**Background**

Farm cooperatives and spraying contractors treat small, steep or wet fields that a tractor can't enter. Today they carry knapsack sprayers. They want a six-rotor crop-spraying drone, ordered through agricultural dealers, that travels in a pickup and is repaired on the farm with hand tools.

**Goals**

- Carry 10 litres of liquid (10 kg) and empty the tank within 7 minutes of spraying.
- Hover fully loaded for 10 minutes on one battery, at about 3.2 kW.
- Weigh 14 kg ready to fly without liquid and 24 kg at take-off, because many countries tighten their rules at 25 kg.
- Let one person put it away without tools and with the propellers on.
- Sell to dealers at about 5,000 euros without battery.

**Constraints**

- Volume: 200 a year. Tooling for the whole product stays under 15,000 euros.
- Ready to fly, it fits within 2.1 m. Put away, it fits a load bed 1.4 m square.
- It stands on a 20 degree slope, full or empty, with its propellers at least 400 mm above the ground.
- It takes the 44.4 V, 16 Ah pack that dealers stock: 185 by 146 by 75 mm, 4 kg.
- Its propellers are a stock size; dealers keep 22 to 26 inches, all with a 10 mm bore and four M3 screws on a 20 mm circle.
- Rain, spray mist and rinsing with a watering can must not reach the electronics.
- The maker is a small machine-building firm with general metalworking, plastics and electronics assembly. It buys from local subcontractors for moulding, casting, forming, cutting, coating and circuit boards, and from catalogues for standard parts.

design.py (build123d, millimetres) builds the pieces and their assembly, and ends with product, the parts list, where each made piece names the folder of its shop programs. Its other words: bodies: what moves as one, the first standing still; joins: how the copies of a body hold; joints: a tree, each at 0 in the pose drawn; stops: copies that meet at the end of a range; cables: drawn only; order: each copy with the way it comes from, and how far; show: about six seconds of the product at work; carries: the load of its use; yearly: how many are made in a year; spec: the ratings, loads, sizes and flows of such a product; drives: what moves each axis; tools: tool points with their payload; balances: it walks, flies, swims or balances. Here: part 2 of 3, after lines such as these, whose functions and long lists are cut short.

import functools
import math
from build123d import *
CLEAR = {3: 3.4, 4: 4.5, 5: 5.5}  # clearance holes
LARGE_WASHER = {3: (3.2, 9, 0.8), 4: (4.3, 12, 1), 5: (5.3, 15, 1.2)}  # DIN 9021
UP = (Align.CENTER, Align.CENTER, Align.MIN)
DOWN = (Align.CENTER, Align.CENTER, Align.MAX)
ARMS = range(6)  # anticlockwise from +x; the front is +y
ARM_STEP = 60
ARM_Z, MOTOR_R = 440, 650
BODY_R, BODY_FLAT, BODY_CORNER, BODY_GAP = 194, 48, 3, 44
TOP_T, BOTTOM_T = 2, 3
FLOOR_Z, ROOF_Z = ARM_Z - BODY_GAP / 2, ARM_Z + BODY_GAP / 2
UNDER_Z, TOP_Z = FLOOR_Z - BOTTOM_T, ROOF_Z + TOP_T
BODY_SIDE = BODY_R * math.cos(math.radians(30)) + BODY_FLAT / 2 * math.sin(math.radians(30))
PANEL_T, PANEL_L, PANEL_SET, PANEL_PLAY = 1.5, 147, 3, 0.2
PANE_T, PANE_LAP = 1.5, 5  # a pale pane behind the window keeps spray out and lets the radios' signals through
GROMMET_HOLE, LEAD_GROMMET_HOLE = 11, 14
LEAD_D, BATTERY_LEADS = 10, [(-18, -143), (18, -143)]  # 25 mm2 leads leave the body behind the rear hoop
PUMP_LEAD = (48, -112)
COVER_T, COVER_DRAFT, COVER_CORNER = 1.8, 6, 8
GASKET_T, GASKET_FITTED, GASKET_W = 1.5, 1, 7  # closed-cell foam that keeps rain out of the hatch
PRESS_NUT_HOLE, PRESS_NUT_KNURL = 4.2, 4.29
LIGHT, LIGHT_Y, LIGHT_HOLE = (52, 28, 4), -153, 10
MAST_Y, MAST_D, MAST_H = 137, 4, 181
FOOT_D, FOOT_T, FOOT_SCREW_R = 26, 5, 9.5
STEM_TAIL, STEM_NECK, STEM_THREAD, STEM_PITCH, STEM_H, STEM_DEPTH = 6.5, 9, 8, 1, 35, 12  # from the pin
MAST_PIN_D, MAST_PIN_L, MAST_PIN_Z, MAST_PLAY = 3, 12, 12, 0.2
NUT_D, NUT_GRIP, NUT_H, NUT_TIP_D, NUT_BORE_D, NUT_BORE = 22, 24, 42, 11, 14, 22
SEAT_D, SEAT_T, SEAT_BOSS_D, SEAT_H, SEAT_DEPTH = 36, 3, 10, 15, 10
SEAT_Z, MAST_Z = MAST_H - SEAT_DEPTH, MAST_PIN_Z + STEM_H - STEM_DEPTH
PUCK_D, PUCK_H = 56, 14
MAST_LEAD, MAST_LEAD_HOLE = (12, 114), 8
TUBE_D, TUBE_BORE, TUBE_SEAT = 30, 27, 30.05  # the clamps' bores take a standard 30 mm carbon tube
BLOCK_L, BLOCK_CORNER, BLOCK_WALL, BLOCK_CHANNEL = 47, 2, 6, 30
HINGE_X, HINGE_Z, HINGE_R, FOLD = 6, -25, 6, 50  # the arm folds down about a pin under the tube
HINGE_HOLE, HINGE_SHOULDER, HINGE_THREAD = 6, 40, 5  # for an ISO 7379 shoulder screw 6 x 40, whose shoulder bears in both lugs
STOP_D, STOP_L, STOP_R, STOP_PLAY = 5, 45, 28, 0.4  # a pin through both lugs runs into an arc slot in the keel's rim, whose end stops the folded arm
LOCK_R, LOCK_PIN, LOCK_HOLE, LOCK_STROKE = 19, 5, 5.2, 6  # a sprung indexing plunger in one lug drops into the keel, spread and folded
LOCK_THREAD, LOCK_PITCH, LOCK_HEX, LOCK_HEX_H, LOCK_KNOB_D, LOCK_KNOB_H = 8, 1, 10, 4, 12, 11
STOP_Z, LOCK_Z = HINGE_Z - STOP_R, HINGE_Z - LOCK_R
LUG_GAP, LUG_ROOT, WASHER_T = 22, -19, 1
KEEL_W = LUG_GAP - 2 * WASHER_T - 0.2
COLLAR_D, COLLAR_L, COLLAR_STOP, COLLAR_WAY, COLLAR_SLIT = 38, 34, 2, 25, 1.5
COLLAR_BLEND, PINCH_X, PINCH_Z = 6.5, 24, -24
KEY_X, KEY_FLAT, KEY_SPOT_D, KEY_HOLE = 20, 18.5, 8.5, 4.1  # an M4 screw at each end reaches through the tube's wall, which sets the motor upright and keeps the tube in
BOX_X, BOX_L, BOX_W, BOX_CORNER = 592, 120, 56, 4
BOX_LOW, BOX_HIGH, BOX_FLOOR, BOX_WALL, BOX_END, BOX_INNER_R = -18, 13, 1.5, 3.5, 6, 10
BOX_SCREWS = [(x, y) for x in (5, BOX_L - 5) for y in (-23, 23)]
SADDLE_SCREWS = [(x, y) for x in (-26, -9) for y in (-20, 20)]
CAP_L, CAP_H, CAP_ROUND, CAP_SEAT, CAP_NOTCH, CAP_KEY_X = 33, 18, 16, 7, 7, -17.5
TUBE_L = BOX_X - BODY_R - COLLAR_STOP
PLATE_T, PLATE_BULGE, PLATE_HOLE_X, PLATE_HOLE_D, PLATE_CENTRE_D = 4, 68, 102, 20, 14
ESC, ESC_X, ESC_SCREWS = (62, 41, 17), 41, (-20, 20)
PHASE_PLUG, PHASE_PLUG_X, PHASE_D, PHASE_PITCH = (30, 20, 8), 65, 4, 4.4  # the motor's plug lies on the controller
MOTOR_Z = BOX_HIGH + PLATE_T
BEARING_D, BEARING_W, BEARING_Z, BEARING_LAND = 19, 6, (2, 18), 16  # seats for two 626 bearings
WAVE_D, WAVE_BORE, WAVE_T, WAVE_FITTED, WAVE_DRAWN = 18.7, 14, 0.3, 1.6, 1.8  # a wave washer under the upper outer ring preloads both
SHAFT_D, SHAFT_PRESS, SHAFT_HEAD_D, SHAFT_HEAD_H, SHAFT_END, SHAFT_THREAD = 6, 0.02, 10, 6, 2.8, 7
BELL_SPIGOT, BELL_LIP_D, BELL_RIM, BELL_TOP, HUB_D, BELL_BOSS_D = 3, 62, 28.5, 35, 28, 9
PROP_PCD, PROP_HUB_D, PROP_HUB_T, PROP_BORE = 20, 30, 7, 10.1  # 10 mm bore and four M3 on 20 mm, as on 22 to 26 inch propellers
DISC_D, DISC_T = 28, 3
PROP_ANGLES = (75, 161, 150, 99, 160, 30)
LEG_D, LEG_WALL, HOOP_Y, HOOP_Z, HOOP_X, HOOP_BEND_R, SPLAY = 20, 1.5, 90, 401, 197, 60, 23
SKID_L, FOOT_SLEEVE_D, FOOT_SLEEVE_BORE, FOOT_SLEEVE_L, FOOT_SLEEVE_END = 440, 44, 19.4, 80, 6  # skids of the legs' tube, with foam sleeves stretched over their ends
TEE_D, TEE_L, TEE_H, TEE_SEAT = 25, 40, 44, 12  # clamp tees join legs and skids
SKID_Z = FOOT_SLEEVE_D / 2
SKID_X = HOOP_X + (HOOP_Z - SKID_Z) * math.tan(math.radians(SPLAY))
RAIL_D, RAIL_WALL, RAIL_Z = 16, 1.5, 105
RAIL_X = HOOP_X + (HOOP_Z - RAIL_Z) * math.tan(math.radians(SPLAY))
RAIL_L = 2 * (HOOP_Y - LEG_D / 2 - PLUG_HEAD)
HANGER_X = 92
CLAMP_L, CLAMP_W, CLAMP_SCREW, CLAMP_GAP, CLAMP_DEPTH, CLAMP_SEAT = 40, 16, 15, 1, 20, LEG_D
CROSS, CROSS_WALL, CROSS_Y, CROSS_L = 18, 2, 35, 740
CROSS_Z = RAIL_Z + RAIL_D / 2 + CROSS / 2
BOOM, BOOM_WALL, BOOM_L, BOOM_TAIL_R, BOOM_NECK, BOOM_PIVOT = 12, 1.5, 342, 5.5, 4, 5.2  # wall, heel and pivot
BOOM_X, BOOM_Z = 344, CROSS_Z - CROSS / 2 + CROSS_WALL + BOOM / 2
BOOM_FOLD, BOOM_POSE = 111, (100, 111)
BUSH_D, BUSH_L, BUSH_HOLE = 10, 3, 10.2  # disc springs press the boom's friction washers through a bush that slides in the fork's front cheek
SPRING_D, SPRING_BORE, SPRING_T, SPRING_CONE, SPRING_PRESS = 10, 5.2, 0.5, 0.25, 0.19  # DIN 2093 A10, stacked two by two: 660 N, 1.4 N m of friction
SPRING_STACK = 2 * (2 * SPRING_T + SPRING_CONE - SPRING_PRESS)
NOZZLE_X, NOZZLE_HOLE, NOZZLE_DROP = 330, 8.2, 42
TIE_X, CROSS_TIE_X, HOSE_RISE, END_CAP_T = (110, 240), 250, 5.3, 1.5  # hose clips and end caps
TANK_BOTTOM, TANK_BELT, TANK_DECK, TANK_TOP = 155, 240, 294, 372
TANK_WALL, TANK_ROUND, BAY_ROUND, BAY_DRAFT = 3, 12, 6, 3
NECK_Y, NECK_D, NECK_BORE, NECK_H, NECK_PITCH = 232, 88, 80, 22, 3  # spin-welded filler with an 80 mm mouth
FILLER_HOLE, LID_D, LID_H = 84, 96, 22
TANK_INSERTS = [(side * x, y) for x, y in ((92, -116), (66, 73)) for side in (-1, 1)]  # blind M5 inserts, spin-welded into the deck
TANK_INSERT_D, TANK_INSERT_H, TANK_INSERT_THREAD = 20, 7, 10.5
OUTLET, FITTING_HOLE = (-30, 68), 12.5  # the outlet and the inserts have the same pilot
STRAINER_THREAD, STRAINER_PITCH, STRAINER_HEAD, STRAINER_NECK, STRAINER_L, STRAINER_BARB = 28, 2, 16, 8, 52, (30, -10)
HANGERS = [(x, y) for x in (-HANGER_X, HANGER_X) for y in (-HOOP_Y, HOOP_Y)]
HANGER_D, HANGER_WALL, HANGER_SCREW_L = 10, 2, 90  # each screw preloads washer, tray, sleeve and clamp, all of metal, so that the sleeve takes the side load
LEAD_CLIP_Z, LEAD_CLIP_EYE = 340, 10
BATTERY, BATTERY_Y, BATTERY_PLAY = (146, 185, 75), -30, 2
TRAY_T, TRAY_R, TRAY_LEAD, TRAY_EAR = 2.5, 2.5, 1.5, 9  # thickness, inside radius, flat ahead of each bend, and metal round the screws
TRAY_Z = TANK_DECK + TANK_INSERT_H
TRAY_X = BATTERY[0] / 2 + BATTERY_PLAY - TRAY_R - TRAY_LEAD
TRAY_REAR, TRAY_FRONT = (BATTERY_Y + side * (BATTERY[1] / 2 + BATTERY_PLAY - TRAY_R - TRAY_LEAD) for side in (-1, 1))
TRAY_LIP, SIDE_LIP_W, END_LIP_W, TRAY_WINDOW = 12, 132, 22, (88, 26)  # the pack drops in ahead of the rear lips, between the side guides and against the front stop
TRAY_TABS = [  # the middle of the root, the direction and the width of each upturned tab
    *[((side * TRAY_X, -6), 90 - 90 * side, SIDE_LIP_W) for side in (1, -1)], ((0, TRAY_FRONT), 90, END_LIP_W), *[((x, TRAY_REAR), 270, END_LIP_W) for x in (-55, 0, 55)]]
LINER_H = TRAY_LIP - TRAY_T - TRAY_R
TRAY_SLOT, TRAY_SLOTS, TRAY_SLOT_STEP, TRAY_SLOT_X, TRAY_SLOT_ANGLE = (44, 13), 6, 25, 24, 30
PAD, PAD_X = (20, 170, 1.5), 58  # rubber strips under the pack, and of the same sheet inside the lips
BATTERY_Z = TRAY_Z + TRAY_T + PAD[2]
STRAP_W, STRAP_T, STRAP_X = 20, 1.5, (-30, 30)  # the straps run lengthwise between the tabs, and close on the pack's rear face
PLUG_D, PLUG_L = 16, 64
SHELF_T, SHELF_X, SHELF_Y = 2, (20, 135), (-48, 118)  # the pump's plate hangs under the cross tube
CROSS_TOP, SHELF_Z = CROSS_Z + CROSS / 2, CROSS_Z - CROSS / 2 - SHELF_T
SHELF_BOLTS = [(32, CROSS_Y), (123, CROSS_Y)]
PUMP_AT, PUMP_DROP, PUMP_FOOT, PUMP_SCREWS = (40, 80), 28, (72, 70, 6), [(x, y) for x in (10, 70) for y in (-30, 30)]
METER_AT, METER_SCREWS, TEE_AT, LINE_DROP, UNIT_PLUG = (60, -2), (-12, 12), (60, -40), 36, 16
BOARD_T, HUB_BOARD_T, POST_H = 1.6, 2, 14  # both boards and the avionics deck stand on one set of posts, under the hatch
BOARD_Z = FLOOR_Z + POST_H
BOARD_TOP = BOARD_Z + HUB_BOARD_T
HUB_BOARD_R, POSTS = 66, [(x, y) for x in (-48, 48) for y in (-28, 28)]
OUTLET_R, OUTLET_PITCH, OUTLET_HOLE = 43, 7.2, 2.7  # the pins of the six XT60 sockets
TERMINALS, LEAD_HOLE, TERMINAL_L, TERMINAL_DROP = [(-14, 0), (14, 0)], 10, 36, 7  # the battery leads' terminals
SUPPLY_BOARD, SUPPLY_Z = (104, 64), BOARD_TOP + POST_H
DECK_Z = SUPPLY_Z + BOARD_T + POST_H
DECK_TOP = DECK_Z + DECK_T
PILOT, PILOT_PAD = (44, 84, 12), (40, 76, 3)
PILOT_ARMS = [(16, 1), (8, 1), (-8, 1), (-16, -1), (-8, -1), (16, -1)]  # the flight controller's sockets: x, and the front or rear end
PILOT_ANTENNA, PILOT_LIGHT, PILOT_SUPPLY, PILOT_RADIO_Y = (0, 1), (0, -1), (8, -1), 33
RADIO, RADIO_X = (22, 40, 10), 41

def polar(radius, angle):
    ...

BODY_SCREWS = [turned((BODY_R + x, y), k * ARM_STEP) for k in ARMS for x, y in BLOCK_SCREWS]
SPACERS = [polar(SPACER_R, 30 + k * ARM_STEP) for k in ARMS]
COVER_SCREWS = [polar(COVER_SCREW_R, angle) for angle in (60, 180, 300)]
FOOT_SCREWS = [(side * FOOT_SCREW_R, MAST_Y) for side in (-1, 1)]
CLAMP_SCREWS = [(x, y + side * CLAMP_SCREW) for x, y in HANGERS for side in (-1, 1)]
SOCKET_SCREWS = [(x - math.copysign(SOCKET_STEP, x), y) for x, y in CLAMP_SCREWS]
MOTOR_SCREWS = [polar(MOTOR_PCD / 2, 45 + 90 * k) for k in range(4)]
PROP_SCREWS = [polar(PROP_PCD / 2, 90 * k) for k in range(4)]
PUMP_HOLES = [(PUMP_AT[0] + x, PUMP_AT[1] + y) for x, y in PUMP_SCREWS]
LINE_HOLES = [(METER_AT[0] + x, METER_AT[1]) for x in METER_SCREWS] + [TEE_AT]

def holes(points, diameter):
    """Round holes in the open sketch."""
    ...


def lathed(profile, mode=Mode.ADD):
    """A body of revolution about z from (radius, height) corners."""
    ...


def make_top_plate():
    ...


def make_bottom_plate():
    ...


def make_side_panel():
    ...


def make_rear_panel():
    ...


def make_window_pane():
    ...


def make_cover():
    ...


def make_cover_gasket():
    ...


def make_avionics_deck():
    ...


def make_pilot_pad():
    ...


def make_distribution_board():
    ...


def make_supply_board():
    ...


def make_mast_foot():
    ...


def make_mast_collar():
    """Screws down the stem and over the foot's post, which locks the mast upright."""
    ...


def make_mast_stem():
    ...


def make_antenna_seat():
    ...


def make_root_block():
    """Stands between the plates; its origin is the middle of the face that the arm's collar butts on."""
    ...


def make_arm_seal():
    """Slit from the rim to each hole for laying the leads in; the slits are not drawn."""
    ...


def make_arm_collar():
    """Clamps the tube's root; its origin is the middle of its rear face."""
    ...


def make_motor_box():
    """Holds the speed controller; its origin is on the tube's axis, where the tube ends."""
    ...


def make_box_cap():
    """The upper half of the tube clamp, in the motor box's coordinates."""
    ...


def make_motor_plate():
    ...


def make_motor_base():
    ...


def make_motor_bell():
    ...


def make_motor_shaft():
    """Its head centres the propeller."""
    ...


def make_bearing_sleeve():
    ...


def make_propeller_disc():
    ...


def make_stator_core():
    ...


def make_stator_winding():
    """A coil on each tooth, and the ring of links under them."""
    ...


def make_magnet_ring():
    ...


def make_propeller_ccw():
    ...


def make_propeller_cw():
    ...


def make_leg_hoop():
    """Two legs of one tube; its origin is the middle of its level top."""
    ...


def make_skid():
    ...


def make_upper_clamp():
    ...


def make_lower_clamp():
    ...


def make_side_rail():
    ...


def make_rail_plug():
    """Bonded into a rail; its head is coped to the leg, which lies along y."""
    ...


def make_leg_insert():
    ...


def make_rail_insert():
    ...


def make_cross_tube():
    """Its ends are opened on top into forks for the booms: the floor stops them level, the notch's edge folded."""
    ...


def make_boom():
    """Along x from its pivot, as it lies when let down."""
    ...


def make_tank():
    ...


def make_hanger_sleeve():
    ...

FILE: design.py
def tray_floor():
    """The tray's flat floor, with its ears for the hangers and the tank."""
    ear_x, ear_rear, ear_y = HANGER_X + TRAY_EAR, TANK_INSERTS[0][1] - TRAY_EAR, HOOP_Y - TRAY_EAR - 3
    half = [(TRAY_X, TRAY_REAR), (TRAY_X, ear_rear), (ear_x, ear_rear), (ear_x, -ear_y), (TRAY_X, -ear_y), (TRAY_X, TRAY_FRONT + 6), (TRAY_X + 5, TRAY_FRONT + 6),
            (TRAY_X + 5, ear_y), (ear_x, ear_y), (ear_x, HOOP_Y + TRAY_EAR)]
    with BuildSketch(mode=Mode.PRIVATE) as floor:
        Polygon(*half, *[(-x, y) for x, y in reversed(half)], align=None)
        fillet(floor.vertices().filter_by(lambda v: abs(v.X) > HANGER_X), TRAY_EAR)
        fillet(floor.vertices().filter_by(lambda v: abs(v.X) < TRAY_X + 6), 1.5)
        with Locations((0, TRAY_FRONT)):
            RectangleRounded(*TRAY_WINDOW, 2, align=(Align.CENTER, Align.MIN), mode=Mode.SUBTRACT)
        holes(HANGERS + TANK_INSERTS, CLEAR[5])
        for side in (-1, 1):
            with Locations((side * TRAY_SLOT_X, BATTERY_Y)), GridLocations(0, TRAY_SLOT_STEP, 1, TRAY_SLOTS):
                SlotOverall(*TRAY_SLOT, rotation=side * TRAY_SLOT_ANGLE, mode=Mode.SUBTRACT)
    return floor.sketch


def make_battery_tray():
    face = TRAY_LEAD + TRAY_R
    with BuildPart() as tray:
        extrude(tray_floor(), TRAY_T)
        for root, angle, width in TRAY_TABS:
            with BuildSketch(Plane((*root, 0), x_dir=polar(1, angle), z_dir=polar(1, angle - 90))) as tab:
                Polygon((0, 0), (face + TRAY_T, 0), (face + TRAY_T, TRAY_LIP), (face, TRAY_LIP), (face, TRAY_T), (0, TRAY_T), align=None)
                fillet(tab.vertices().sort_by_distance((face, TRAY_T))[0], TRAY_R)
                fillet(tab.vertices().sort_by_distance((face + TRAY_T, 0))[0], TRAY_R + TRAY_T)
            extrude(amount=width / 2, both=True)
    return tray.part


def rubber_strip(length, width):
    with BuildPart() as strip:
        with BuildSketch():
            RectangleRounded(length, width, 1)
        extrude(amount=PAD[2])
    return strip.part


def make_battery_pad():
    return rubber_strip(*PAD[:2])


def make_side_liner():
    return rubber_strip(LINER_H, SIDE_LIP_W)


def make_end_liner():
    return rubber_strip(LINER_H, END_LIP_W)


def make_pump_plate():
    with BuildPart() as plate:
        with BuildSketch() as outline:
            Polygon((SHELF_X[0], 15), (TEE_AT[0] - 15, SHELF_Y[0]), (TEE_AT[0] + 15, SHELF_Y[0]), (SHELF_X[1], 15), (SHELF_X[1], SHELF_Y[1]), (SHELF_X[0], SHELF_Y[1]), align=None)
            fillet(outline.vertices(), 8)
            holes(SHELF_BOLTS + PUMP_HOLES, CLEAR[4])
            holes(LINE_HOLES, CLEAR[3])
        extrude(amount=SHELF_T)
    return plate.part


# ================================================================ bought parts
def ring(bore, outside, height):
    with BuildPart() as part:
        Cylinder(outside / 2, height, align=UP)
        Hole(bore / 2)
    return part.part


def make_screw(size, length, button=True):
    """ISO 7380 button head or ISO 4762 cap screw."""
    r, tip = size / 2, 0.12 * size
    rim, height, key = (0.95 * size, 0.55 * size, {3: 2, 4: 2.5, 5: 3}[size]) if button else ({3: 2.75, 4: 3.5, 5: 4.25}[size], size, {3: 2.5, 4: 3, 5: 4}[size])
    head = [(rim, 0.15 * height), (0.9 * rim, 0.4 * height), (0.42 * rim, height)] if button else [(rim, 0.9 * height), (0.9 * rim, height)]
    with BuildPart() as screw:
        lathed([(0, -length), (r - tip, -length), (r, tip - length), (r, 0), (rim, 0), *head, (0, height)])
        with BuildSketch(Plane.XY.offset(height)):
            RegularPolygon(key / 2, 6, major_radius=False)
        extrude(amount=-0.55 * height, mode=Mode.SUBTRACT)
    return screw.part


def make_hinge_pin():
    """ISO 7379 shoulder screw."""
    r, core = (HINGE_HOLE - 0.04) / 2, HINGE_THREAD / 2
    with BuildPart() as pin:
        lathed([(0, -HINGE_SHOULDER - 9.5), (core - 0.6, -HINGE_SHOULDER - 9.5), (core, -HINGE_SHOULDER - 8.9), (core, -HINGE_SHOULDER), (r, -HINGE_SHOULDER), (r, 0), (5, 0), (5, 4), (4.5, 4.5), (0, 4.5)])
        with BuildSketch(Plane.XY.offset(4.5)):
            RegularPolygon(3 / 2, 6, major_radius=False)
        extrude(amount=-2.5, mode=Mode.SUBTRACT)
    return pin.part


def make_lock_body():
    """The plunger's threaded body, seated on z = 0; its spring is not drawn."""
    lug = (BODY_FLAT - LUG_GAP) / 2
    with BuildPart() as body:
        with BuildSketch():
            RegularPolygon(LOCK_HEX / 2, 6, major_radius=False)
        extrude(amount=LOCK_HEX_H)
        Cylinder(LOCK_THREAD / 2, lug, align=DOWN)
        Hole((LOCK_PIN - 2 + 0.04) / 2)
        with Locations((0, 0, -lug)):
            Cylinder((LOCK_PIN + 0.04) / 2, 2 * LOCK_STROKE + 2, align=UP, mode=Mode.SUBTRACT)
    return body.part


def make_lock_pin():
    """The plunger's pin and knob, as its spring holds them."""
    r, knob, tip, top = LOCK_PIN / 2, LOCK_KNOB_D / 2, (LUG_GAP - BODY_FLAT) / 2 - LOCK_STROKE, LOCK_HEX_H + LOCK_KNOB_H
    shoulder = tip + 2 * LOCK_STROKE + 2
    with BuildPart() as pin:
        lathed([(0, tip), (r - 0.5, tip), (r, tip + 0.5), (r, shoulder), (r - 1, shoulder), (r - 1, LOCK_HEX_H), (knob - 2, LOCK_HEX_H), (knob - 2.5, top - 5),
                (knob, top - 3), (knob, top - 1), (knob - 1, top), (0, top)])
    return pin.part


def make_arm_tube():
    """Along x from its root end; both holes are drilled in one jig."""
    with BuildPart() as tube:
        with BuildSketch(Plane.YZ):
            Circle(TUBE_D / 2)
            holes([(0, 0)], TUBE_BORE)
        extrude(amount=TUBE_L)
        with Locations((KEY_X - COLLAR_STOP, 0, 0)):
            Cylinder(KEY_HOLE / 2, TUBE_D, rotation=(90, 0, 0), align=UP, mode=Mode.SUBTRACT)
        with Locations((TUBE_L + CAP_KEY_X, 0, 0)):
            Cylinder(KEY_HOLE / 2, TUBE_D, align=UP, mode=Mode.SUBTRACT)
    return tube.part


def make_wave_washer():
    """Three waves, drawn a little higher than they sit."""
    swing = (WAVE_DRAWN - WAVE_T) / 2
    rims = [Edge.make_spline([Vector(*polar(d / 2, angle), swing * (1 - math.cos(math.radians(3 * angle)))) for angle in range(0, 360, 15)], periodic=True) for d in (WAVE_BORE, WAVE_D)]
    with BuildPart() as washer:
        add(Solid.extrude(Face.make_surface_from_curves(*rims), (0, 0, WAVE_T)))
    return washer.part


def make_disc_spring():
    """At its free height, standing on its bore's edge."""
    with BuildPart() as spring:
        lathed([(SPRING_BORE / 2, 0), (SPRING_D / 2, SPRING_CONE), (SPRING_D / 2, SPRING_CONE + SPRING_T), (SPRING_BORE / 2, SPRING_T)])
    return spring.part


def make_locknut(size):
    flats, body, height = {4: (7, 3.2, 5), 5: (8, 4.7, 6.2)}[size]
    with BuildPart() as nut:
        with BuildSketch():
            RegularPolygon(flats / 2, 6, major_radius=False)
        extrude(amount=body)
        Cylinder(0.45 * flats, height, align=UP)
        Hole(size / 2)
    return nut.part


def make_hex_spacer(height):
    with BuildPart() as spacer:
        with BuildSketch():
            RegularPolygon(5.5 / 2, 6, major_radius=False)
            holes([(0, 0)], 3)
        extrude(amount=height)
    return spacer.part


def make_pin(diameter, length):
    with BuildPart() as pin:
        Cylinder(diameter / 2, length, align=UP)
        chamfer(pin.edges().filter_by(GeomType.CIRCLE), diameter / 10)
    return pin.part


def make_deck_post():
    with BuildPart() as post:
        with BuildSketch():
            RegularPolygon(5.5 / 2, 6, major_radius=False)
        extrude(amount=POST_H)
        Cylinder(3 / 2, 6, align=DOWN)
        with Locations((0, 0, POST_H)):
            Hole(3 / 2, 8)
    return post.part


def make_press_nut():
    with BuildPart() as nut:
        lathed([(1.5, -1.5), (2.8, -1.5), (2.8, 0), (PRESS_NUT_KNURL / 2, 0), (PRESS_NUT_KNURL / 2, 1.5), (1.5, 1.5)])
    return nut.part


def make_grommet(bore, hole, plate):
    r = hole / 2
    with BuildPart() as grommet:
        lathed([(bore / 2, -plate - 1.5), (r, -plate - 1.5), (r + 0.5, -plate), (r, -plate), (r, 0), (r + 1, 0), (r + 1, 1.5), (bore / 2, 1.5)])
    return grommet.part


def make_case(size, corner=3, edge=1):
    """A cased unit that stands on z = 0."""
    with BuildPart() as case:
        with BuildSketch():
            RectangleRounded(*size[:2], corner)
        extrude(amount=size[2])
        fillet(case.edges().group_by(Axis.Z)[-1], edge)
    return case.part


def make_flight_controller():
    """With a keyed socket for each of its eleven leads."""
    with BuildPart() as case:
        add(make_case(PILOT))
        with Locations(*[(x, end * PILOT[1] / 2, PILOT[2] / 2) for x, end in (*PILOT_ARMS, PILOT_ANTENNA, PILOT_LIGHT, PILOT_SUPPLY)]):
            Box(7, 2, 5, mode=Mode.SUBTRACT)
        with Locations(*[(side * PILOT[0] / 2, PILOT_RADIO_Y, PILOT[2] / 2) for side in (-1, 1)]):
            Box(2, 7, 5, mode=Mode.SUBTRACT)
    return case.part


def make_status_light():
    with BuildPart() as case:
        add(make_case(LIGHT, 2))
        with Locations((0, 0, LIGHT[2])):
            Box(LIGHT[0] - 8, LIGHT[1] - 5, 1, mode=Mode.SUBTRACT)
    return case.part


def make_antenna():
    with BuildPart() as puck:
        Cylinder(PUCK_D / 2, PUCK_H, align=UP)
        fillet(puck.edges().sort_by(Axis.Z)[-1], 6)
        fillet(puck.edges().sort_by(Axis.Z)[0], 3)
    return puck.part


def make_speed_controller():
    with BuildPart() as case:
        add(make_case(ESC))
        with Locations((0, 0, ESC[2])), GridLocations(0, 4, 1, 8):
            Box(ESC[0] - 12, 2, 5, mode=Mode.SUBTRACT)
        with Locations(*[(x, 0) for x in ESC_SCREWS]):
            Cylinder(3 / 2, 6, align=UP, mode=Mode.SUBTRACT)
    return case.part


def make_arm_plug():
    """An XT60 plug in its socket, from the socket's pins outward."""
    with BuildPart() as plug:
        with BuildSketch(Plane.YZ.offset(1)):
            Polygon((-7.8, 0), (5.8, 0), (7.8, 2), (7.8, 6.2), (5.8, 8.2), (-7.8, 8.2), align=None)
        extrude(amount=24)
    return plug.part


def make_battery():
    with BuildPart() as pack:
        Box(*BATTERY, align=UP)
        fillet(pack.edges(), 4)
    return pack.part


def make_battery_strap():
    with BuildPart() as strap:
        with BuildSketch(Plane.YZ) as loop:
            Rectangle(BATTERY[1], BATTERY_Z - TRAY_Z + BATTERY[2], align=(Align.CENTER, Align.MIN))
            fillet(loop.vertices().group_by(Axis.Y)[-1], 4)
            inside = loop.sketch_local
            offset(amount=STRAP_T)
            add(inside, mode=Mode.SUBTRACT)
        extrude(amount=STRAP_W / 2, both=True)
    return strap.part


def make_battery_plug():
    """A mated pair of bullet plugs, along z."""
    r, end = PLUG_D / 2, PLUG_L / 2
    with BuildPart() as plug:
        lathed([(0, -end), (r - 2, -end), (r, 8 - end), (r, -0.5), (r - 0.6, 0), (r, 0.5), (r, end - 8), (r - 2, end), (0, end)])
    return plug.part


def make_lead_terminal():
    """Its pin is soldered through the board from below; the lead is crimped in its barrel."""
    with BuildPart() as terminal:
        lathed([(0, -TERMINAL_DROP - 5), (7, -TERMINAL_DROP - 5), (7, 0), (LEAD_HOLE / 2 - 0.1, 0), (LEAD_HOLE / 2 - 0.1, HUB_BOARD_T + 1), (0, HUB_BOARD_T + 1)])
        with Locations((0, 0, -TERMINAL_DROP)):
            Cylinder(4.5, TERMINAL_L, rotation=(90, 0, 0), align=UP)
    return terminal.part


def make_phase_plug():
    """A mated three-pole pair, along x."""
    with BuildPart() as plug:
        add(make_case(PHASE_PLUG, 1, 2))
        with Locations((0, 0, PHASE_PLUG[2])):
            Box(0.6, PHASE_PLUG[1], 1, mode=Mode.SUBTRACT)
    return plug.part


def make_leg_foot():
    """A foam sleeve with one end shut; the skid's end is at z = 0."""
    with BuildPart() as foot:
        with Locations((0, 0, -FOOT_SLEEVE_END)):
            Cylinder(FOOT_SLEEVE_D / 2, FOOT_SLEEVE_L, align=UP)
        fillet(foot.edges().filter_by(GeomType.CIRCLE), FOOT_SLEEVE_END)
        Cylinder(FOOT_SLEEVE_BORE / 2, FOOT_SLEEVE_L, align=UP, mode=Mode.SUBTRACT)
    return foot.part


def make_skid_tee():
    """The skid runs along y, and the leg stands along z; the skid's socket is slit, and each socket has its clamp screw drawn in place."""
    with BuildPart() as tee:
        Cylinder(TEE_D / 2, TEE_L, rotation=(90, 0, 0))
        Cylinder(TEE_D / 2 - 0.2, TEE_H, align=UP)
        with Locations((0, 0, -TEE_D / 2 - 2)):
            Box(12, TEE_L / 2, 9)
            Cylinder(2.75, 18, rotation=(0, 90, 0))
        with Locations((0, TEE_D / 2 + 2, TEE_H - 8)):
            Box(12, 9, 12)
            Cylinder(2.75, 18, rotation=(0, 90, 0))
        Cylinder(LEG_D / 2, TEE_L, rotation=(90, 0, 0), mode=Mode.SUBTRACT)
        with Locations((0, 0, TEE_SEAT)):
            Cylinder(LEG_D / 2, TEE_H, align=UP, mode=Mode.SUBTRACT)
        Box(1, TEE_L, TEE_D / 2 - 1, align=DOWN, mode=Mode.SUBTRACT)
    return tee.part


def make_tank_insert():
    """A polyethylene flange round a blind brass nut, whose face takes the screw's preload; drawn as one."""
    flange, pilot, floor = TANK_INSERT_D / 2, FITTING_HOLE / 2 - 0.2, TANK_INSERT_H - TANK_INSERT_THREAD
    with BuildPart() as insert:
        lathed([(0, floor - 2), (pilot, floor - 2), (pilot, 0), (flange, 0), (flange, 3), (flange - 3, TANK_INSERT_H - 1), (5, TANK_INSERT_H - 1), (5, TANK_INSERT_H),
                (5 / 2, TANK_INSERT_H), (5 / 2, floor), (0, floor)])
    return insert.part


def make_lead_clip():
    """Snaps over a hanger sleeve and carries the pump's and the flow meter's leads behind it."""
    with BuildPart() as clip:
        with BuildSketch():
            Circle(HANGER_D / 2 + 1.2)
            with Locations((0, -LEAD_CLIP_EYE)):
                Circle(LEAD_CLIP_EYE - HANGER_D / 2)
            holes([(0, -LEAD_CLIP_EYE)], 7.6)
            holes([(0, 0)], HANGER_D)
            Rectangle(HANGER_D - 1, HANGER_D, align=(Align.CENTER, Align.MIN), mode=Mode.SUBTRACT)
        extrude(amount=4, both=True)
    return clip.part


def make_filler_neck():
    bore, spigot = NECK_BORE / 2, FILLER_HOLE / 2 - 0.2
    with BuildPart() as neck:
        lathed([(bore, -TANK_WALL), (spigot, -TANK_WALL), (spigot, 0), (LID_D / 2, 0), (LID_D / 2, 3), (NECK_D / 2, 3), (NECK_D / 2, NECK_H), (bore, NECK_H)])
    return neck.part


def make_filler_cap():
    """A two-way valve under its vents lets air in as the tank empties and out over 10 mbar, and no liquid."""
    with BuildPart() as cap:
        lathed([(NECK_D / 2, 4 - LID_H), (LID_D / 2, 4 - LID_H), (LID_D / 2, 2), (LID_D / 2 - 2, 4), (8, 4), (7, 8), (0, 8), (0, -1.5), (7, -0.5), (7, 0), (NECK_D / 2, 0)])
        with PolarLocations(LID_D / 2 + 3.5, 18):
            Hole(5)
        with PolarLocations(4, 3):
            Cylinder(1, 8, align=UP, mode=Mode.SUBTRACT)
    return cap.part


def make_tank_outlet():
    """The strainer's head, spin-welded under the tank: liquid falls into the screen and leaves from round it by the barb."""
    r, low, spigot = STRAINER_THREAD / 2, -STRAINER_HEAD - STRAINER_NECK, FITTING_HOLE / 2 - 0.2
    with BuildPart() as outlet:
        lathed([(5, TANK_WALL), (5, low), (r, low), (r, -STRAINER_HEAD), (r + 2, -STRAINER_HEAD), (r + 2, -3), (r + 6, -3), (r + 6, 0), (spigot, 0), (spigot, TANK_WALL)])
        with BuildSketch(Plane.XZ.offset(-r)):
            with Locations((0, STRAINER_BARB[1])):
                Circle(4.5)
        extrude(amount=r - STRAINER_BARB[0])
        lathed([(7, low), (r - 2.5, low), (r - 2.5, -6), (8, -6), (8, -STRAINER_HEAD), (7, -STRAINER_HEAD)], Mode.SUBTRACT)
        with Locations((0, 9, STRAINER_BARB[1])):
            Cylinder(3, STRAINER_BARB[0], rotation=(-90, 0, 0), align=UP, mode=Mode.SUBTRACT)
    return outlet.part


def make_strainer_screen():
    """Its frame; the mesh over the windows is not drawn."""
    with BuildPart() as screen:
        lathed([(7, -STRAINER_L), (8, -STRAINER_L), (8, -STRAINER_HEAD), (7, -STRAINER_HEAD)])
        with Locations((0, 0, 3 - STRAINER_L)), PolarLocations(0, 2, angular_range=180):
            Box(STRAINER_THREAD, 7, 22, align=UP, mode=Mode.SUBTRACT)
    return screen.part


def make_strainer_bowl():
    r, neck = STRAINER_THREAD / 2, -STRAINER_HEAD - STRAINER_NECK
    with BuildPart() as bowl:
        lathed([(0, -STRAINER_L - 2.5), (r - 1, -STRAINER_L - 2.5), (r + 1, -STRAINER_L), (r + 1, neck - 4), (r + 3.5, neck - 2), (r + 3.5, -STRAINER_HEAD),
                (r, -STRAINER_HEAD), (r, neck), (r - 2, neck), (r - 2, -STRAINER_L), (0, -STRAINER_L)])
        with PolarLocations(r + 5.5, 12):
            Hole(3)
    return bowl.part


def make_pump_body():
    """Hangs from z = 0; its axis lies along x, with the valve head first."""
    with BuildPart() as pump:
        with BuildSketch():
            with Locations((40, 0)):
                RectangleRounded(*PUMP_FOOT[:2], 5)
        extrude(amount=-PUMP_FOOT[2])
        with BuildSketch(Plane.YZ.offset(0)):
            with Locations((0, -PUMP_DROP)):
                RectangleRounded(48, 48, 8)
        extrude(amount=38)
        with Locations(Plane.YZ), Locations((0, -PUMP_DROP)):
            Cylinder(21, 100, align=UP)
            Cylinder(5, 100 + UNIT_PLUG, align=UP)  # the lead's sealed plug in its socket
            with Locations((0, 0, 20)):
                Cylinder(14.5, 70, align=UP, mode=Mode.SUBTRACT)
            with Locations((0, 0, 14)):
                Cylinder(2.52, 82, align=UP, mode=Mode.SUBTRACT)
        with Locations((86, 0, -PUMP_DROP)):  # the motor's drain
            Cylinder(1.5, PUMP_DROP, align=DOWN, mode=Mode.SUBTRACT)
        with Locations((METER_AT[0] - PUMP_AT[0], 0, -LINE_DROP)):
            with Locations((0, -22, 0)):
                Cylinder(6, 12, rotation=(90, 0, 0), align=UP)
        with Locations((METER_AT[0] - PUMP_AT[0], 22, -PUMP_DROP)):
            Cylinder(4.5, 16, rotation=(-90, 0, 0), align=UP)
        with Locations(*PUMP_SCREWS):
            Cylinder(CLEAR[4] / 2, PUMP_FOOT[2], align=DOWN, mode=Mode.SUBTRACT)
    return pump.part


def make_pump_rotor():
    """Armature, shaft and the eccentric that works the diaphragm."""
    with BuildPart() as rotor:
        with Locations(Plane.YZ), Locations((0, -PUMP_DROP)):
            with Locations((0, 0, 14.2)):
                Cylinder(2.5, 81.6, align=UP)
            with Locations((0, 0, 45)):
                Cylinder(14, 40, align=UP)
            with Locations((0, 1.5, 24)):
                Cylinder(9, 8, align=UP)
    return rotor.part


def make_flow_meter():
    with BuildPart() as meter:
        with BuildSketch():
            SlotOverall(34, 12)
        extrude(amount=-6)
        Cylinder(8, LINE_DROP, align=DOWN)
        with Locations((0, 0, -16)):  # the lead's sealed plug in its socket
            Cylinder(4, 8 + UNIT_PLUG, rotation=(0, 90, 0), align=UP)
        with Locations((0, 0, -LINE_DROP)):
            Cylinder(12, 20)
            Cylinder(6, 34, rotation=(90, 0, 0))
        with Locations(*[(x, 0) for x in METER_SCREWS]):
            Cylinder(3 / 2, 6, align=DOWN, mode=Mode.SUBTRACT)
    return meter.part


def make_hose_tee():
    with BuildPart() as tee:
        Cylinder(4, LINE_DROP, align=DOWN)
        with Locations((0, 0, -LINE_DROP)):
            Cylinder(6.5, 40, rotation=(0, 90, 0))
            Cylinder(6, 15, rotation=(-90, 0, 0), align=UP)
        Cylinder(3 / 2, 8, align=DOWN, mode=Mode.SUBTRACT)
    return tee.part


def make_nozzle_body():
    """Hangs under the boom from z = 0, with its anti-drip valve at the side."""
    with BuildPart() as body:
        lathed([(2, BOOM + 7), (4, BOOM + 7), (4, 0), (8, 0), (8, -5), (6.5, -7), (6.5, -NOZZLE_DROP - 4), (2, -NOZZLE_DROP - 4)])
        with Locations((-4, 0, -20)):
            Cylinder(5, 10, rotation=(0, 90, 0), align=DOWN)
            with Locations((-10, 0, 0)):
                Cylinder(8.5, 8, rotation=(0, 90, 0), align=DOWN)
    return body.part


def make_nozzle_cap():
    """The bayonet cap with its flat-fan tip."""
    with BuildPart() as cap:
        lathed([(6.5, 6), (11, 6), (12, 4), (12, -8), (9, -12), (5, -12), (4, -17), (0.6, -17), (0.6, -4), (6.5, -4)])
        with Locations((0, 0, -3)), PolarLocations(13, 2):
            Box(7, 4, 14)
        with Locations((0, 0, -17)):
            Box(10, 1.2, 4, mode=Mode.SUBTRACT)
    return cap.part


def make_nozzle_elbow():
    with BuildPart() as elbow:
        with BuildSketch():
            RegularPolygon(6, 6, major_radius=False)
        extrude(amount=8)
        Cylinder(5.5, 19, align=UP)
        with Locations((0, 0, 14)):
            Cylinder(5.4, 16, rotation=(0, 90, 0), align=DOWN)
        Cylinder(4, 8, align=UP, mode=Mode.SUBTRACT)
        Cylinder(2, 16, align=UP, mode=Mode.SUBTRACT)
        with Locations((0, 0, 14)):
            Cylinder(2, 16, rotation=(0, 90, 0), align=DOWN, mode=Mode.SUBTRACT)
    return elbow.part


def make_hose_clip(tube):
    """Snaps over a square tube and carries the hose above it."""
    with BuildPart() as clip:
        with BuildSketch(Plane.YZ):
            RectangleRounded(tube + 2.4, tube + 2.4, 1.2)
            with Locations((0, tube / 2 + HOSE_RISE)):
                Circle(HOSE_RISE)
                Circle(4.1, mode=Mode.SUBTRACT)
            Rectangle(tube, tube, mode=Mode.SUBTRACT)
            Rectangle(tube - 1.2, tube, align=(Align.CENTER, Align.MAX), mode=Mode.SUBTRACT)
        extrude(amount=4, both=True)
    return clip.part


def make_end_cap():
    with BuildPart() as cap:
        add(make_case((BOOM, BOOM, END_CAP_T), 1, 0.8))
        Box(BOOM - 2 * BOOM_WALL + 0.08, BOOM - 2 * BOOM_WALL + 0.08, 6, align=DOWN)
    return cap.part


# ================================================================ places
FLIP, TO_X, TO_Y, FROM_Y = Rot(180, 0, 0), Rot(0, 90, 0), Rot(-90, 0, 0), Rot(90, 0, 0)  # a part's z turned to -z, +x, +y, -y
AXES = [Rot(0, 0, k * ARM_STEP) * Pos(0, 0, ARM_Z) for k in ARMS]
ROOTS = [axis * Pos(BODY_R, 0, 0) for axis in AXES]
BOXES = [axis * Pos(BOX_X, 0, 0) for axis in AXES]
MOTORS = [axis * Pos(MOTOR_R, 0, MOTOR_Z) for axis in AXES]
ROTORS = [MOTORS[k] * Rot(0, 0, PROP_ANGLES[k] - k * ARM_STEP) for k in ARMS]
PANELS = [Rot(0, 0, k * ARM_STEP) * Pos(0, PANEL_SET - BODY_SIDE, ARM_Z) * FROM_Y for k in ARMS]
MAST = Pos(0, MAST_Y, TOP_Z)
SIDES = (1, -1)
BOOMS = [Pos(side * BOOM_X, CROSS_Y, BOOM_Z) * Rot(0, 0, 90 - 90 * side) * Rot(0, -angle, 0) for side, angle in zip(SIDES, BOOM_POSE)]
CORNERS = [(sx, sy) for sx in SIDES for sy in SIDES]
PUMP = Pos(*PUMP_AT, SHELF_Z)
COVER_Z = TOP_Z + GASKET_FITTED
PLUGS = [Pos(0, y, TANK_DECK + PLUG_D / 2) for y in (-168, -150)]
LOCKS = [root * Pos(HINGE_X, -BODY_FLAT / 2, LOCK_Z) * FROM_Y for root in ROOTS]
PIVOTS = [Pos(side * BOOM_X, CROSS_Y, BOOM_Z) * TO_Y for side in SIDES]
SPRING_SEAT = CROSS / 2 - CROSS_WALL + BUSH_L
SPRINGS = [*[Pos(0, 0, SPRING_SEAT - SPRING_PRESS + i * SPRING_T) for i in (0, 1)], *[Pos(0, 0, SPRING_SEAT + SPRING_STACK + SPRING_PRESS - i * SPRING_T) * FLIP for i in (1, 0)]]
STRAINER = Pos(*OUTLET, TANK_BOTTOM)
LINERS = [Pos(*root, TRAY_Z + TRAY_LIP - LINER_H / 2) * Rot(0, 0, angle) * Pos(TRAY_LEAD + TRAY_R - PAD[2], 0, 0) * TO_X for root, angle, width in TRAY_TABS]
LEAD_CLIP = Pos(HANGER_X, -HOOP_Y, LEAD_CLIP_Z)

if __name__ == "__main__":
    root_block, arm_collar, motor_box, box_cap, motor_plate = make_root_block(), make_arm_collar(), make_motor_box(), make_box_cap(), make_motor_plate()
    motor_base, motor_bell, motor_shaft, bearing_sleeve, disc = make_motor_base(), make_motor_bell(), make_motor_shaft(), make_bearing_sleeve(), make_propeller_disc()
    stator_core, stator_winding, magnet_ring, controller = make_stator_core(), make_stator_winding(), make_magnet_ring(), make_speed_controller()
    propeller_cw, propeller_ccw, arm_tube, arm_plug = make_propeller_cw(), make_propeller_ccw(), make_arm_tube(), make_arm_plug()
    inner_ring, outer_ring = ring(SHAFT_D, 10.2, BEARING_W), ring(10.8, BEARING_D, BEARING_W)
    side_panel, leg_hoop, side_rail, rail_plug, leg_foot, boom = make_side_panel(), make_leg_hoop(), make_side_rail(), make_rail_plug(), make_leg_foot(), make_boom()
    upper_clamp, lower_clamp, hanger_sleeve, hanger_screw, strap = make_upper_clamp(), make_lower_clamp(), make_hanger_sleeve(), make_screw(5, HANGER_SCREW_L, False), make_battery_strap()
    nozzle_body, nozzle_cap, nozzle_elbow, hose_clip, battery_plug = make_nozzle_body(), make_nozzle_cap(), make_nozzle_elbow(), make_hose_clip(BOOM), make_battery_plug()
    leg_insert, rail_insert, cross_clip, end_cap, deck_post = make_leg_insert(), make_rail_insert(), make_hose_clip(CROSS), make_end_cap(), make_deck_post()

    spacer, post, press_nut, lead_grommet, radio = make_hex_spacer(BODY_GAP), make_hex_spacer(POST_H), make_press_nut(), make_grommet(LEAD_D + 0.4, LEAD_GROMMET_HOLE, BOTTOM_T), make_case(RADIO)
    m3x6, m3x8, m3x16, m4x8, m4x20 = make_screw(3, 6), make_screw(3, 8), make_screw(3, 16), make_screw(4, 8), make_screw(4, 20)
    m4x12, m4x16, m4x30, m5x30, m5x35, m5x45 = make_screw(4, 12), make_screw(4, 16), make_screw(4, 30), make_screw(5, 30), make_screw(5, 35), make_screw(5, 45)
    m4x6, m5x12, cap_screw, hinge_pin = make_screw(4, 6), make_screw(5, 12), make_screw(3, 14, False), make_hinge_pin()
    lock_body, lock_pin, arm_seal, phase_plug, wave_washer = make_lock_body(), make_lock_pin(), make_arm_seal(), make_phase_plug(), make_wave_washer()
    skid, skid_tee, disc_spring, boom_bush = make_skid(), make_skid_tee(), make_disc_spring(), ring(5.3, BUSH_D, BUSH_L)
    tank_insert, battery_pad, side_liner, end_liner, terminal = make_tank_insert(), make_battery_pad(), make_side_liner(), make_end_liner(), make_lead_terminal()
    nut4, nut5, nylon5 = make_locknut(4), make_locknut(5), ring(5.3, 10, 1)
    hinge_washer, stop_pin = ring(6.2, 11, WASHER_T), make_pin(STOP_D, STOP_L)
    washer3, washer4, washer5 = ring(*LARGE_WASHER[3]), ring(*LARGE_WASHER[4]), ring(*LARGE_WASHER[5])
    assembly = Compound(children=[
        Pos(0, 0, FLOOR_Z) * make_bottom_plate(),  # Bottom plate-1
        Pos(0, 0, ROOF_Z) * make_top_plate(),  # Top plate-1
        PANELS[0] * make_rear_panel(),  # Rear panel-1
        PANELS[0] * Pos(0, 0, -PANEL_T / 2 - PANE_T) * make_window_pane(),  # Window pane-1
        *[place * side_panel for place in PANELS[1:]],  # Side panel
        *[Pos(*p, FLOOR_Z) * spacer for p in SPACERS],  # Body spacer
        *[Pos(*p, UNDER_Z) * FLIP * m3x8 for p in BODY_SCREWS + SPACERS],  # Bottom screw
        *[Pos(*p, TOP_Z) * m3x8 for p in BODY_SCREWS + SPACERS],  # Top screw
        Pos(*PUMP_LEAD, FLOOR_Z) * make_grommet(7, GROMMET_HOLE, BOTTOM_T),  # Grommet-1
        *[Pos(*p, FLOOR_Z) * lead_grommet for p in BATTERY_LEADS],  # Lead grommet
        Pos(*MAST_LEAD, TOP_Z) * make_grommet(2.5, MAST_LEAD_HOLE, TOP_T),  # Antenna grommet-1
        Pos(0, 0, COVER_Z) * make_cover(),  # Cover-1
        Pos(0, 0, TOP_Z) * make_cover_gasket(),  # Cover gasket-1
        *[Pos(*p, ROOF_Z) * press_nut for p in COVER_SCREWS],  # Press nut
        *[Pos(*p, COVER_Z + COVER_T) * m3x6 for p in COVER_SCREWS],  # Cover screw
        *[Pos(*p, z) * deck_post for z in (BOARD_TOP, SUPPLY_Z + BOARD_T) for p in POSTS],  # Deck post
        Pos(0, 0, DECK_Z) * make_avionics_deck(),  # Avionics deck-1
        *[Pos(*p, DECK_TOP) * m3x6 for p in POSTS],  # Deck screw
        Pos(0, 0, DECK_TOP) * make_pilot_pad(),  # Damping pad-1
        Pos(0, 0, DECK_TOP + PILOT_PAD[2]) * make_flight_controller(),  # Flight controller-1
        Pos(RADIO_X, 0, DECK_TOP) * radio,  # Receiver-1
        Pos(-RADIO_X, 0, DECK_TOP) * radio,  # Telemetry radio-1
        Pos(0, LIGHT_Y, TOP_Z) * make_status_light(),  # Status light-1
        Pos(0, 0, BOARD_Z) * make_distribution_board(),  # Distribution board-1
        *[Pos(*p, BOARD_Z) * terminal for p in TERMINALS],  # Lead terminal
        Pos(0, 0, SUPPLY_Z) * make_supply_board(),  # Supply board-1
        *[Rot(0, 0, k * ARM_STEP) * Pos(OUTLET_R, 0, BOARD_TOP) * arm_plug for k in ARMS],  # Arm plug
        *[Pos(*p, FLOOR_Z) * post for p in POSTS],  # Board post
        *[Pos(*p, UNDER_Z) * FLIP * m3x8 for p in POSTS],  # Post screw

        MAST * make_mast_foot(),  # Mast foot-1
        *[Pos(*p, ROOF_Z) * FLIP * m3x6 for p in FOOT_SCREWS],  # Mast screw
        MAST * Pos(-MAST_PIN_L / 2, 0, MAST_PIN_Z) * TO_X * make_pin(MAST_PIN_D, MAST_PIN_L),  # Mast pin-1
        MAST * Pos(0, 0, MAST_PIN_Z) * make_mast_stem(),  # Mast stem-1
        MAST * Pos(0, 0, MAST_Z) * make_pin(MAST_D, MAST_H - MAST_Z),  # Mast rod-1
        MAST * Pos(0, 0, FOOT_T) * make_mast_collar(),  # Mast collar-1
        MAST * Pos(0, 0, SEAT_Z) * make_antenna_seat(),  # Antenna seat-1
        MAST * Pos(0, 0, SEAT_Z + SEAT_H) * make_antenna(),  # Antenna-1

        *[root * root_block for root in ROOTS[0::2]],  # Black root block
        *[root * root_block for root in ROOTS[1::2]],  # Red root block
        *[root * arm_collar for root in ROOTS[0::2]],  # Black arm collar
        *[root * arm_collar for root in ROOTS[1::2]],  # Red arm collar
        *[root * Pos(HINGE_X, -BODY_FLAT / 2, HINGE_Z) * FROM_Y * hinge_pin for root in ROOTS],  # Hinge pin
        *[root * Pos(HINGE_X, y, HINGE_Z) * TO_Y * hinge_washer for root in ROOTS for y in (-LUG_GAP / 2, LUG_GAP / 2 - WASHER_T)],  # Hinge washer
        *[root * Pos(HINGE_X, -STOP_L / 2, STOP_Z) * TO_Y * stop_pin for root in ROOTS],  # Stop pin
        *[root * Pos(PINCH_X, -KEEL_W / 2, PINCH_Z) * FROM_Y * m4x20 for root in ROOTS],  # Pinch screw
        *[lock * lock_body for lock in LOCKS],  # Lock body
        *[lock * lock_pin for lock in LOCKS],  # Lock pin
        *[root * Pos(-BLOCK_WALL, 0, 0) * Plane.YZ.location * arm_seal for root in ROOTS],  # Arm seal
        *[root * Pos(COLLAR_STOP, 0, 0) * arm_tube for root in ROOTS],  # Arm tube
        *[place * m4x6 for root, box in zip(ROOTS, BOXES) for place in (root * Pos(KEY_X, -KEY_FLAT, 0) * FROM_Y, box * Pos(CAP_KEY_X, 0, CAP_H))],  # Tube screw
        *[box * motor_box for box in BOXES[0::2]],  # Black motor box
        *[box * motor_box for box in BOXES[1::2]],  # Red motor box
        *[box * box_cap for box in BOXES[0::2]],  # Black box cap
        *[box * box_cap for box in BOXES[1::2]],  # Red box cap
        *[box * Pos(*p, CAP_SEAT) * cap_screw for box in BOXES for p in SADDLE_SCREWS],  # Cap screw
        *[box * Pos(ESC_X, 0, BOX_LOW + BOX_FLOOR) * controller for box in BOXES],  # Speed controller
        *[box * Pos(ESC_X + x, 0, BOX_LOW) * FLIP * m3x6 for box in BOXES for x in ESC_SCREWS],  # Controller screw
        *[box * Pos(PHASE_PLUG_X, 0, BOX_LOW + BOX_FLOOR + ESC[2]) * phase_plug for box in BOXES],  # Phase plug
        *[box * Pos(0, 0, BOX_HIGH) * motor_plate for box in BOXES],  # Motor plate
        *[box * Pos(*p, MOTOR_Z) * m3x8 for box in BOXES for p in BOX_SCREWS],  # Plate screw

        *[motor * motor_base for motor in MOTORS],  # Motor base
        *[motor * Pos(*p, -PLATE_T) * FLIP * m4x8 for motor in MOTORS for p in MOTOR_SCREWS],  # Motor screw
        *[motor * stator_core for motor in MOTORS],  # Stator core
        *[motor * stator_winding for motor in MOTORS],  # Stator winding
        *[motor * Pos(0, 0, z) * outer_ring for motor in MOTORS for z in BEARING_Z],  # Bearing outer ring
        *[rotor * Pos(0, 0, z) * inner_ring for rotor in ROTORS for z in BEARING_Z],  # Bearing inner ring
        *[rotor * Pos(0, 0, BEARING_Z[0] + BEARING_W) * bearing_sleeve for rotor in ROTORS],  # Bearing sleeve
        *[motor * Pos(0, 0, BEARING_Z[1] - WAVE_FITTED) * wave_washer for motor in MOTORS],  # Wave washer
        *[rotor * motor_shaft for rotor in ROTORS],  # Motor shaft
        *[rotor * motor_bell for rotor in ROTORS],  # Motor bell
        *[rotor * magnet_ring for rotor in ROTORS],  # Magnet ring
        *[rotor * Pos(0, 0, BEARING_Z[0]) * FLIP * washer3 for rotor in ROTORS],  # Shaft washer
        *[rotor * Pos(0, 0, BEARING_Z[0] - LARGE_WASHER[3][2]) * FLIP * m3x8 for rotor in ROTORS],  # Shaft screw
        *[rotor * Pos(0, 0, BELL_TOP) * propeller_cw for rotor in ROTORS[0::2]],  # Propeller CW
        *[rotor * Pos(0, 0, BELL_TOP) * propeller_ccw for rotor in ROTORS[1::2]],  # Propeller CCW
        *[rotor * Pos(0, 0, BELL_TOP + PROP_HUB_T) * disc for rotor in ROTORS],  # Propeller disc
        *[rotor * Pos(*p, BELL_TOP + PROP_HUB_T + DISC_T) * m3x16 for rotor in ROTORS for p in PROP_SCREWS],  # Propeller screw

        *[Pos(0, side * HOOP_Y, HOOP_Z) * leg_hoop for side in SIDES],  # Leg hoop
        *[Pos(side * SKID_X, 0, SKID_Z) * skid for side in SIDES],  # Skid
        *[Pos(sx * SKID_X, sy * HOOP_Y, SKID_Z) * Rot(0, -sx * SPLAY, 0) * Rot(0, 0, 90 + 90 * sy) * skid_tee for sx, sy in CORNERS],  # Skid tee
        *[Pos(sx * SKID_X, sy * SKID_L / 2, SKID_Z) * Rot(90 * sy, 0, 0) * leg_foot for sx, sy in CORNERS],  # Leg foot
        *[Pos(x, y, HOOP_Z) * Rot(0, 0, 0 if x > 0 else 180) * upper_clamp for x, y in HANGERS],  # Upper clamp
        *[Pos(*p, HOOP_Z) * lower_clamp for p in HANGERS],  # Lower clamp
        *[Pos(*p, HOOP_Z - CLAMP_DEPTH) * FLIP * m4x30 for p in CLAMP_SCREWS],  # Clamp screw
        *[Pos(*p, FLOOR_Z) * m4x12 for p in SOCKET_SCREWS],  # Socket screw
        *[Pos(side * RAIL_X, 0, RAIL_Z) * side_rail for side in SIDES],  # Side rail
        *[Pos(sx * RAIL_X, sy * RAIL_L / 2, RAIL_Z) * Rot(0, -sx * SPLAY, 0) * Rot(-90 * sy, 0, 0) * rail_plug for sx, sy in CORNERS],  # Rail plug
        *[Pos(sx * RAIL_X, sy * (HOOP_Y + LEG_D / 2), RAIL_Z) * Rot(-90 * sy, 0, 0) * m5x35 for sx, sy in CORNERS],  # Rail screw
        Pos(0, CROSS_Y, CROSS_Z) * make_cross_tube(),  # Cross tube-1
        *[Pos(sx * RAIL_X, sy * HOOP_Y, RAIL_Z) * Rot(0, -sx * SPLAY, 0) * leg_insert for sx, sy in CORNERS],  # Leg insert
        *[Pos(side * RAIL_X, CROSS_Y, RAIL_Z) * FROM_Y * rail_insert for side in SIDES],  # Rail insert
        *[Pos(side * CROSS_TIE_X, CROSS_Y, CROSS_Z) * cross_clip for side in SIDES],  # Cross tube clip
        *[Pos(side * RAIL_X, CROSS_Y, CROSS_TOP) * washer5 for side in SIDES],  # Cross washer
        *[Pos(side * RAIL_X, CROSS_Y, CROSS_TOP + LARGE_WASHER[5][2]) * m5x45 for side in SIDES],  # Cross bolt
        *[Pos(side * RAIL_X, CROSS_Y, RAIL_Z - RAIL_D / 2) * FLIP * nut5 for side in SIDES],  # Cross nut
        *[place * boom for place in BOOMS],  # Boom
        *[Pos(side * BOOM_X, CROSS_Y - CROSS / 2, BOOM_Z) * FROM_Y * m5x30 for side in SIDES],  # Boom bolt
        *[Pos(side * BOOM_X, CROSS_Y + y, BOOM_Z) * TO_Y * nylon5 for side in SIDES for y in (-BOOM / 2 - 1, BOOM / 2)],  # Friction washer
        *[pivot * Pos(0, 0, SPRING_SEAT - BUSH_L) * boom_bush for pivot in PIVOTS],  # Boom bush
        *[pivot * place * disc_spring for pivot in PIVOTS for place in SPRINGS],  # Disc spring
        *[pivot * Pos(0, 0, SPRING_SEAT + SPRING_STACK) * nut5 for pivot in PIVOTS],  # Boom nut
        *[place * Pos(NOZZLE_X, 0, -BOOM / 2) * nozzle_body for place in BOOMS],  # Nozzle body
        *[place * Pos(NOZZLE_X, 0, -BOOM / 2 - NOZZLE_DROP) * nozzle_cap for place in BOOMS],  # Nozzle cap
        *[place * Pos(NOZZLE_X, 0, BOOM / 2) * nozzle_elbow for place in BOOMS],  # Nozzle elbow
        *[place * Pos(x, 0, 0) * hose_clip for place in BOOMS for x in TIE_X],  # Hose clip
        *[place * Pos(BOOM_L, 0, 0) * TO_X * end_cap for place in BOOMS],  # Boom cap

        Location() * make_tank(),  # Tank-1
        Pos(0, NECK_Y, TANK_TOP) * make_filler_neck(),  # Filler neck-1
        Pos(0, NECK_Y, TANK_TOP + NECK_H) * make_filler_cap(),  # Filler cap-1
        STRAINER * make_tank_outlet(),  # Tank outlet-1
        STRAINER * make_strainer_screen(),  # Strainer screen-1
        STRAINER * make_strainer_bowl(),  # Strainer bowl-1
        *[Pos(*p, TANK_DECK) * tank_insert for p in TANK_INSERTS],  # Tank insert
        *[Pos(*p, TRAY_Z + TRAY_T) * hanger_sleeve for p in HANGERS],  # Hanger sleeve
        *[Pos(*p, TRAY_Z + TRAY_T) * m5x12 for p in TANK_INSERTS],  # Tank screw
        *[Pos(*p, TRAY_Z) * FLIP * washer5 for p in HANGERS],  # Tank washer
        *[Pos(*p, TRAY_Z - LARGE_WASHER[5][2]) * FLIP * hanger_screw for p in HANGERS],  # Hanger screw
        LEAD_CLIP * make_lead_clip(),  # Lead clip-1
        Pos(0, 0, TRAY_Z) * make_battery_tray(),  # Battery tray-1
        *[Pos(side * PAD_X, BATTERY_Y, TRAY_Z + TRAY_T) * battery_pad for side in SIDES],  # Battery pad
        *[place * side_liner for place in LINERS[:2]],  # Side liner
        *[place * end_liner for place in LINERS[2:]],  # End liner
        Pos(0, BATTERY_Y, BATTERY_Z) * make_battery(),  # Battery-1
        *[Pos(x, BATTERY_Y, TRAY_Z) * strap for x in STRAP_X],  # Battery strap
        PLUGS[0] * TO_X * battery_plug,  # Red battery plug-1
        PLUGS[1] * TO_X * battery_plug,  # Black battery plug-1
        Pos(0, 0, SHELF_Z) * make_pump_plate(),  # Pump plate-1
        *[Pos(*p, SHELF_Z) * FLIP * m4x30 for p in SHELF_BOLTS],  # Pump plate bolt
        *[Pos(*p, CROSS_TOP) * washer4 for p in SHELF_BOLTS],  # Pump plate washer
        *[Pos(*p, CROSS_TOP + LARGE_WASHER[4][2]) * nut4 for p in SHELF_BOLTS],  # Pump plate nut
        PUMP * make_pump_body(),  # Pump body-1
        PUMP * make_pump_rotor(),  # Pump rotor-1
        *[Pos(*p, SHELF_Z + SHELF_T) * m4x16 for p in PUMP_HOLES],  # Pump screw
        *[Pos(*p, SHELF_Z - PUMP_FOOT[2]) * FLIP * nut4 for p in PUMP_HOLES],  # Pump nut
        Pos(*METER_AT, SHELF_Z) * make_flow_meter(),  # Flow meter-1
        Pos(*TEE_AT, SHELF_Z) * make_hose_tee(),  # Hose tee-1
        *[Pos(*p, SHELF_Z + SHELF_T) * m3x8 for p in LINE_HOLES],  # Line screw
    ])


# ================================================================ product
def spot(place, *point):
    return [round(v, 3) for v in (place * Pos(*point)).position]


def heading(place, *way):
    return [round(v, 4) for v in ((place * Pos(*way)).position - place.position).normalized()]


def copies(name, count, start=0):
    return [f"{name}-{start + i + 1}" for i in range(count)]


def of(name, k, count=1):
    """The copies of a piece that belong to arm or boom k."""
    return copies(name, count, k * count)


def coloured(name, k):
    return f"{('Black', 'Red')[k % 2]} {name}-{k // 2 + 1}"


def propeller(k):
    return f"Propeller {('CW', 'CCW')[k % 2]}-{k // 2 + 1}"


def put(names, way=None, travel=40):
    return {"put": [names] if isinstance(names, str) else names, **({"from": list(way), "travel": travel} if way else {})}


def thread(male, d, pitch, start, end):
    return {"male": male, "d": d, "pitch": pitch, "from": list(start), "to": list(end)}


def made(folder, material, finish, **more):
    return {"folder": folder, "material": material, "finish": finish, **more}


def unit(name, finish, grams, **more):
    return {"bought": name, "finish": finish, "grams": grams, **more}


def run(body, place, *stations):
    """Stations of a cable, each a point and a direction in the place's coordinates."""
    return [[body, spot(place, *s[:3]), heading(place, *s[3:])] for s in stations]


def cable(d, finish, *runs):
    return {"d": d, "finish": finish, "through": [station for part in runs for station in part]}


ALUMINIUM, BRIGHT, BLACK, RED, CARBON = "aluminium 6061-T6", "aluminium", "#17181b anodised aluminium", "#c4172c anodised aluminium", "#34353a plastic"
SHEET_ALUMINIUM, PROFILE = "aluminium 5052-H32", "aluminium 6063-T6"
LAMINATE = "phenolic laminate"
STIFF_LAMINATE = "G10 laminate"
HERE, ABOVE, BELOW = Location(), (0, 0, 1), (0, 0, -1)
MOTOR_KIT, PUMP_UNIT = "frameless outrunner motor 6215, 24 slots 28 poles, N42SH, 170 rpm/V, 48 V 68 A", "DC motor with diaphragm pump head and IP67 plug, 44.4 V 25 W, 3 l/min, 4 bar"
NOZZLE_UNIT, OUTLET_UNIT = "anti-drip nozzle with flat-fan tip 110-025 and push-fit elbow for 8 mm hose", "spin-weld tank outlet with 50 mesh strainer, seal and screw-off bowl"
LOCK_UNIT = "indexing plunger M8 x 1 with spring, hardened stainless pin 5 x 6"

PIECES = {
    "Top plate": made("top_plate", STIFF_LAMINATE, "#58585e plastic"),
    "Bottom plate": made("bottom_plate", LAMINATE, CARBON),
    "Side panel": made("side_panel", LAMINATE, CARBON),
    "Rear panel": made("rear_panel", LAMINATE, CARBON),
    "Motor plate": made("motor_plate", LAMINATE, CARBON),
    "Battery tray": made("battery_tray", SHEET_ALUMINIUM, BRIGHT),
    "Battery pad": made("battery_pad", "rubber EPDM", "black rubber"),
    "Side liner": made("side_liner", "rubber EPDM", "black rubber"),
    "End liner": made("end_liner", "rubber EPDM", "black rubber"),
    "Window pane": made("window_pane", "acrylic", "#e6dccf plastic"),
    "Arm seal": made("arm_seal", "foam", "black foam"),
    "Avionics deck": made("avionics_deck", LAMINATE, CARBON),
    "Pump plate": made("pump_plate", LAMINATE, CARBON),
    "Cover": made("cover", "ASA", "#4a515c plastic"),
    "Cover gasket": made("cover_gasket", "foam", "black foam"),
    "Damping pad": made("damping_pad", "foam", "dark grey foam"),
    "Distribution board": made("distribution_board", "FR4", "green"),
    "Supply board": made("supply_board", "FR4", "green"),
    "Mast foot": made("mast_foot", ALUMINIUM, RED),
    "Mast collar": made("mast_collar", ALUMINIUM, RED, threads=[thread(False, STEM_THREAD, STEM_PITCH, (0, 0, NUT_BORE), (0, 0, NUT_H))]),
    "Mast stem": made("mast_stem", ALUMINIUM, RED, threads=[thread(True, STEM_THREAD, STEM_PITCH, (0, 0, STEM_H), (0, 0, STEM_NECK))]),
    "Antenna seat": made("antenna_seat", ALUMINIUM, BLACK),
    **{f"{colour} {name}": made(name.replace(" ", "_"), ALUMINIUM, finish) for colour, finish in (("Black", BLACK), ("Red", RED)) for name in ("root block", "arm collar", "motor box", "box cap")},
    "Motor base": made("motor_base", ALUMINIUM, BLACK),
    "Motor bell": made("motor_bell", ALUMINIUM, BRIGHT),
    "Motor shaft": made("motor_shaft", "stainless steel 420", "stainless steel"),
    "Bearing sleeve": made("bearing_sleeve", ALUMINIUM, BRIGHT),
    "Propeller disc": made("propeller_disc", ALUMINIUM, BRIGHT),
    "Leg hoop": made("leg_hoop", ALUMINIUM, BRIGHT),
    "Skid": made("skid", ALUMINIUM, BRIGHT),
    "Upper clamp": made("upper_clamp", ALUMINIUM, BLACK),
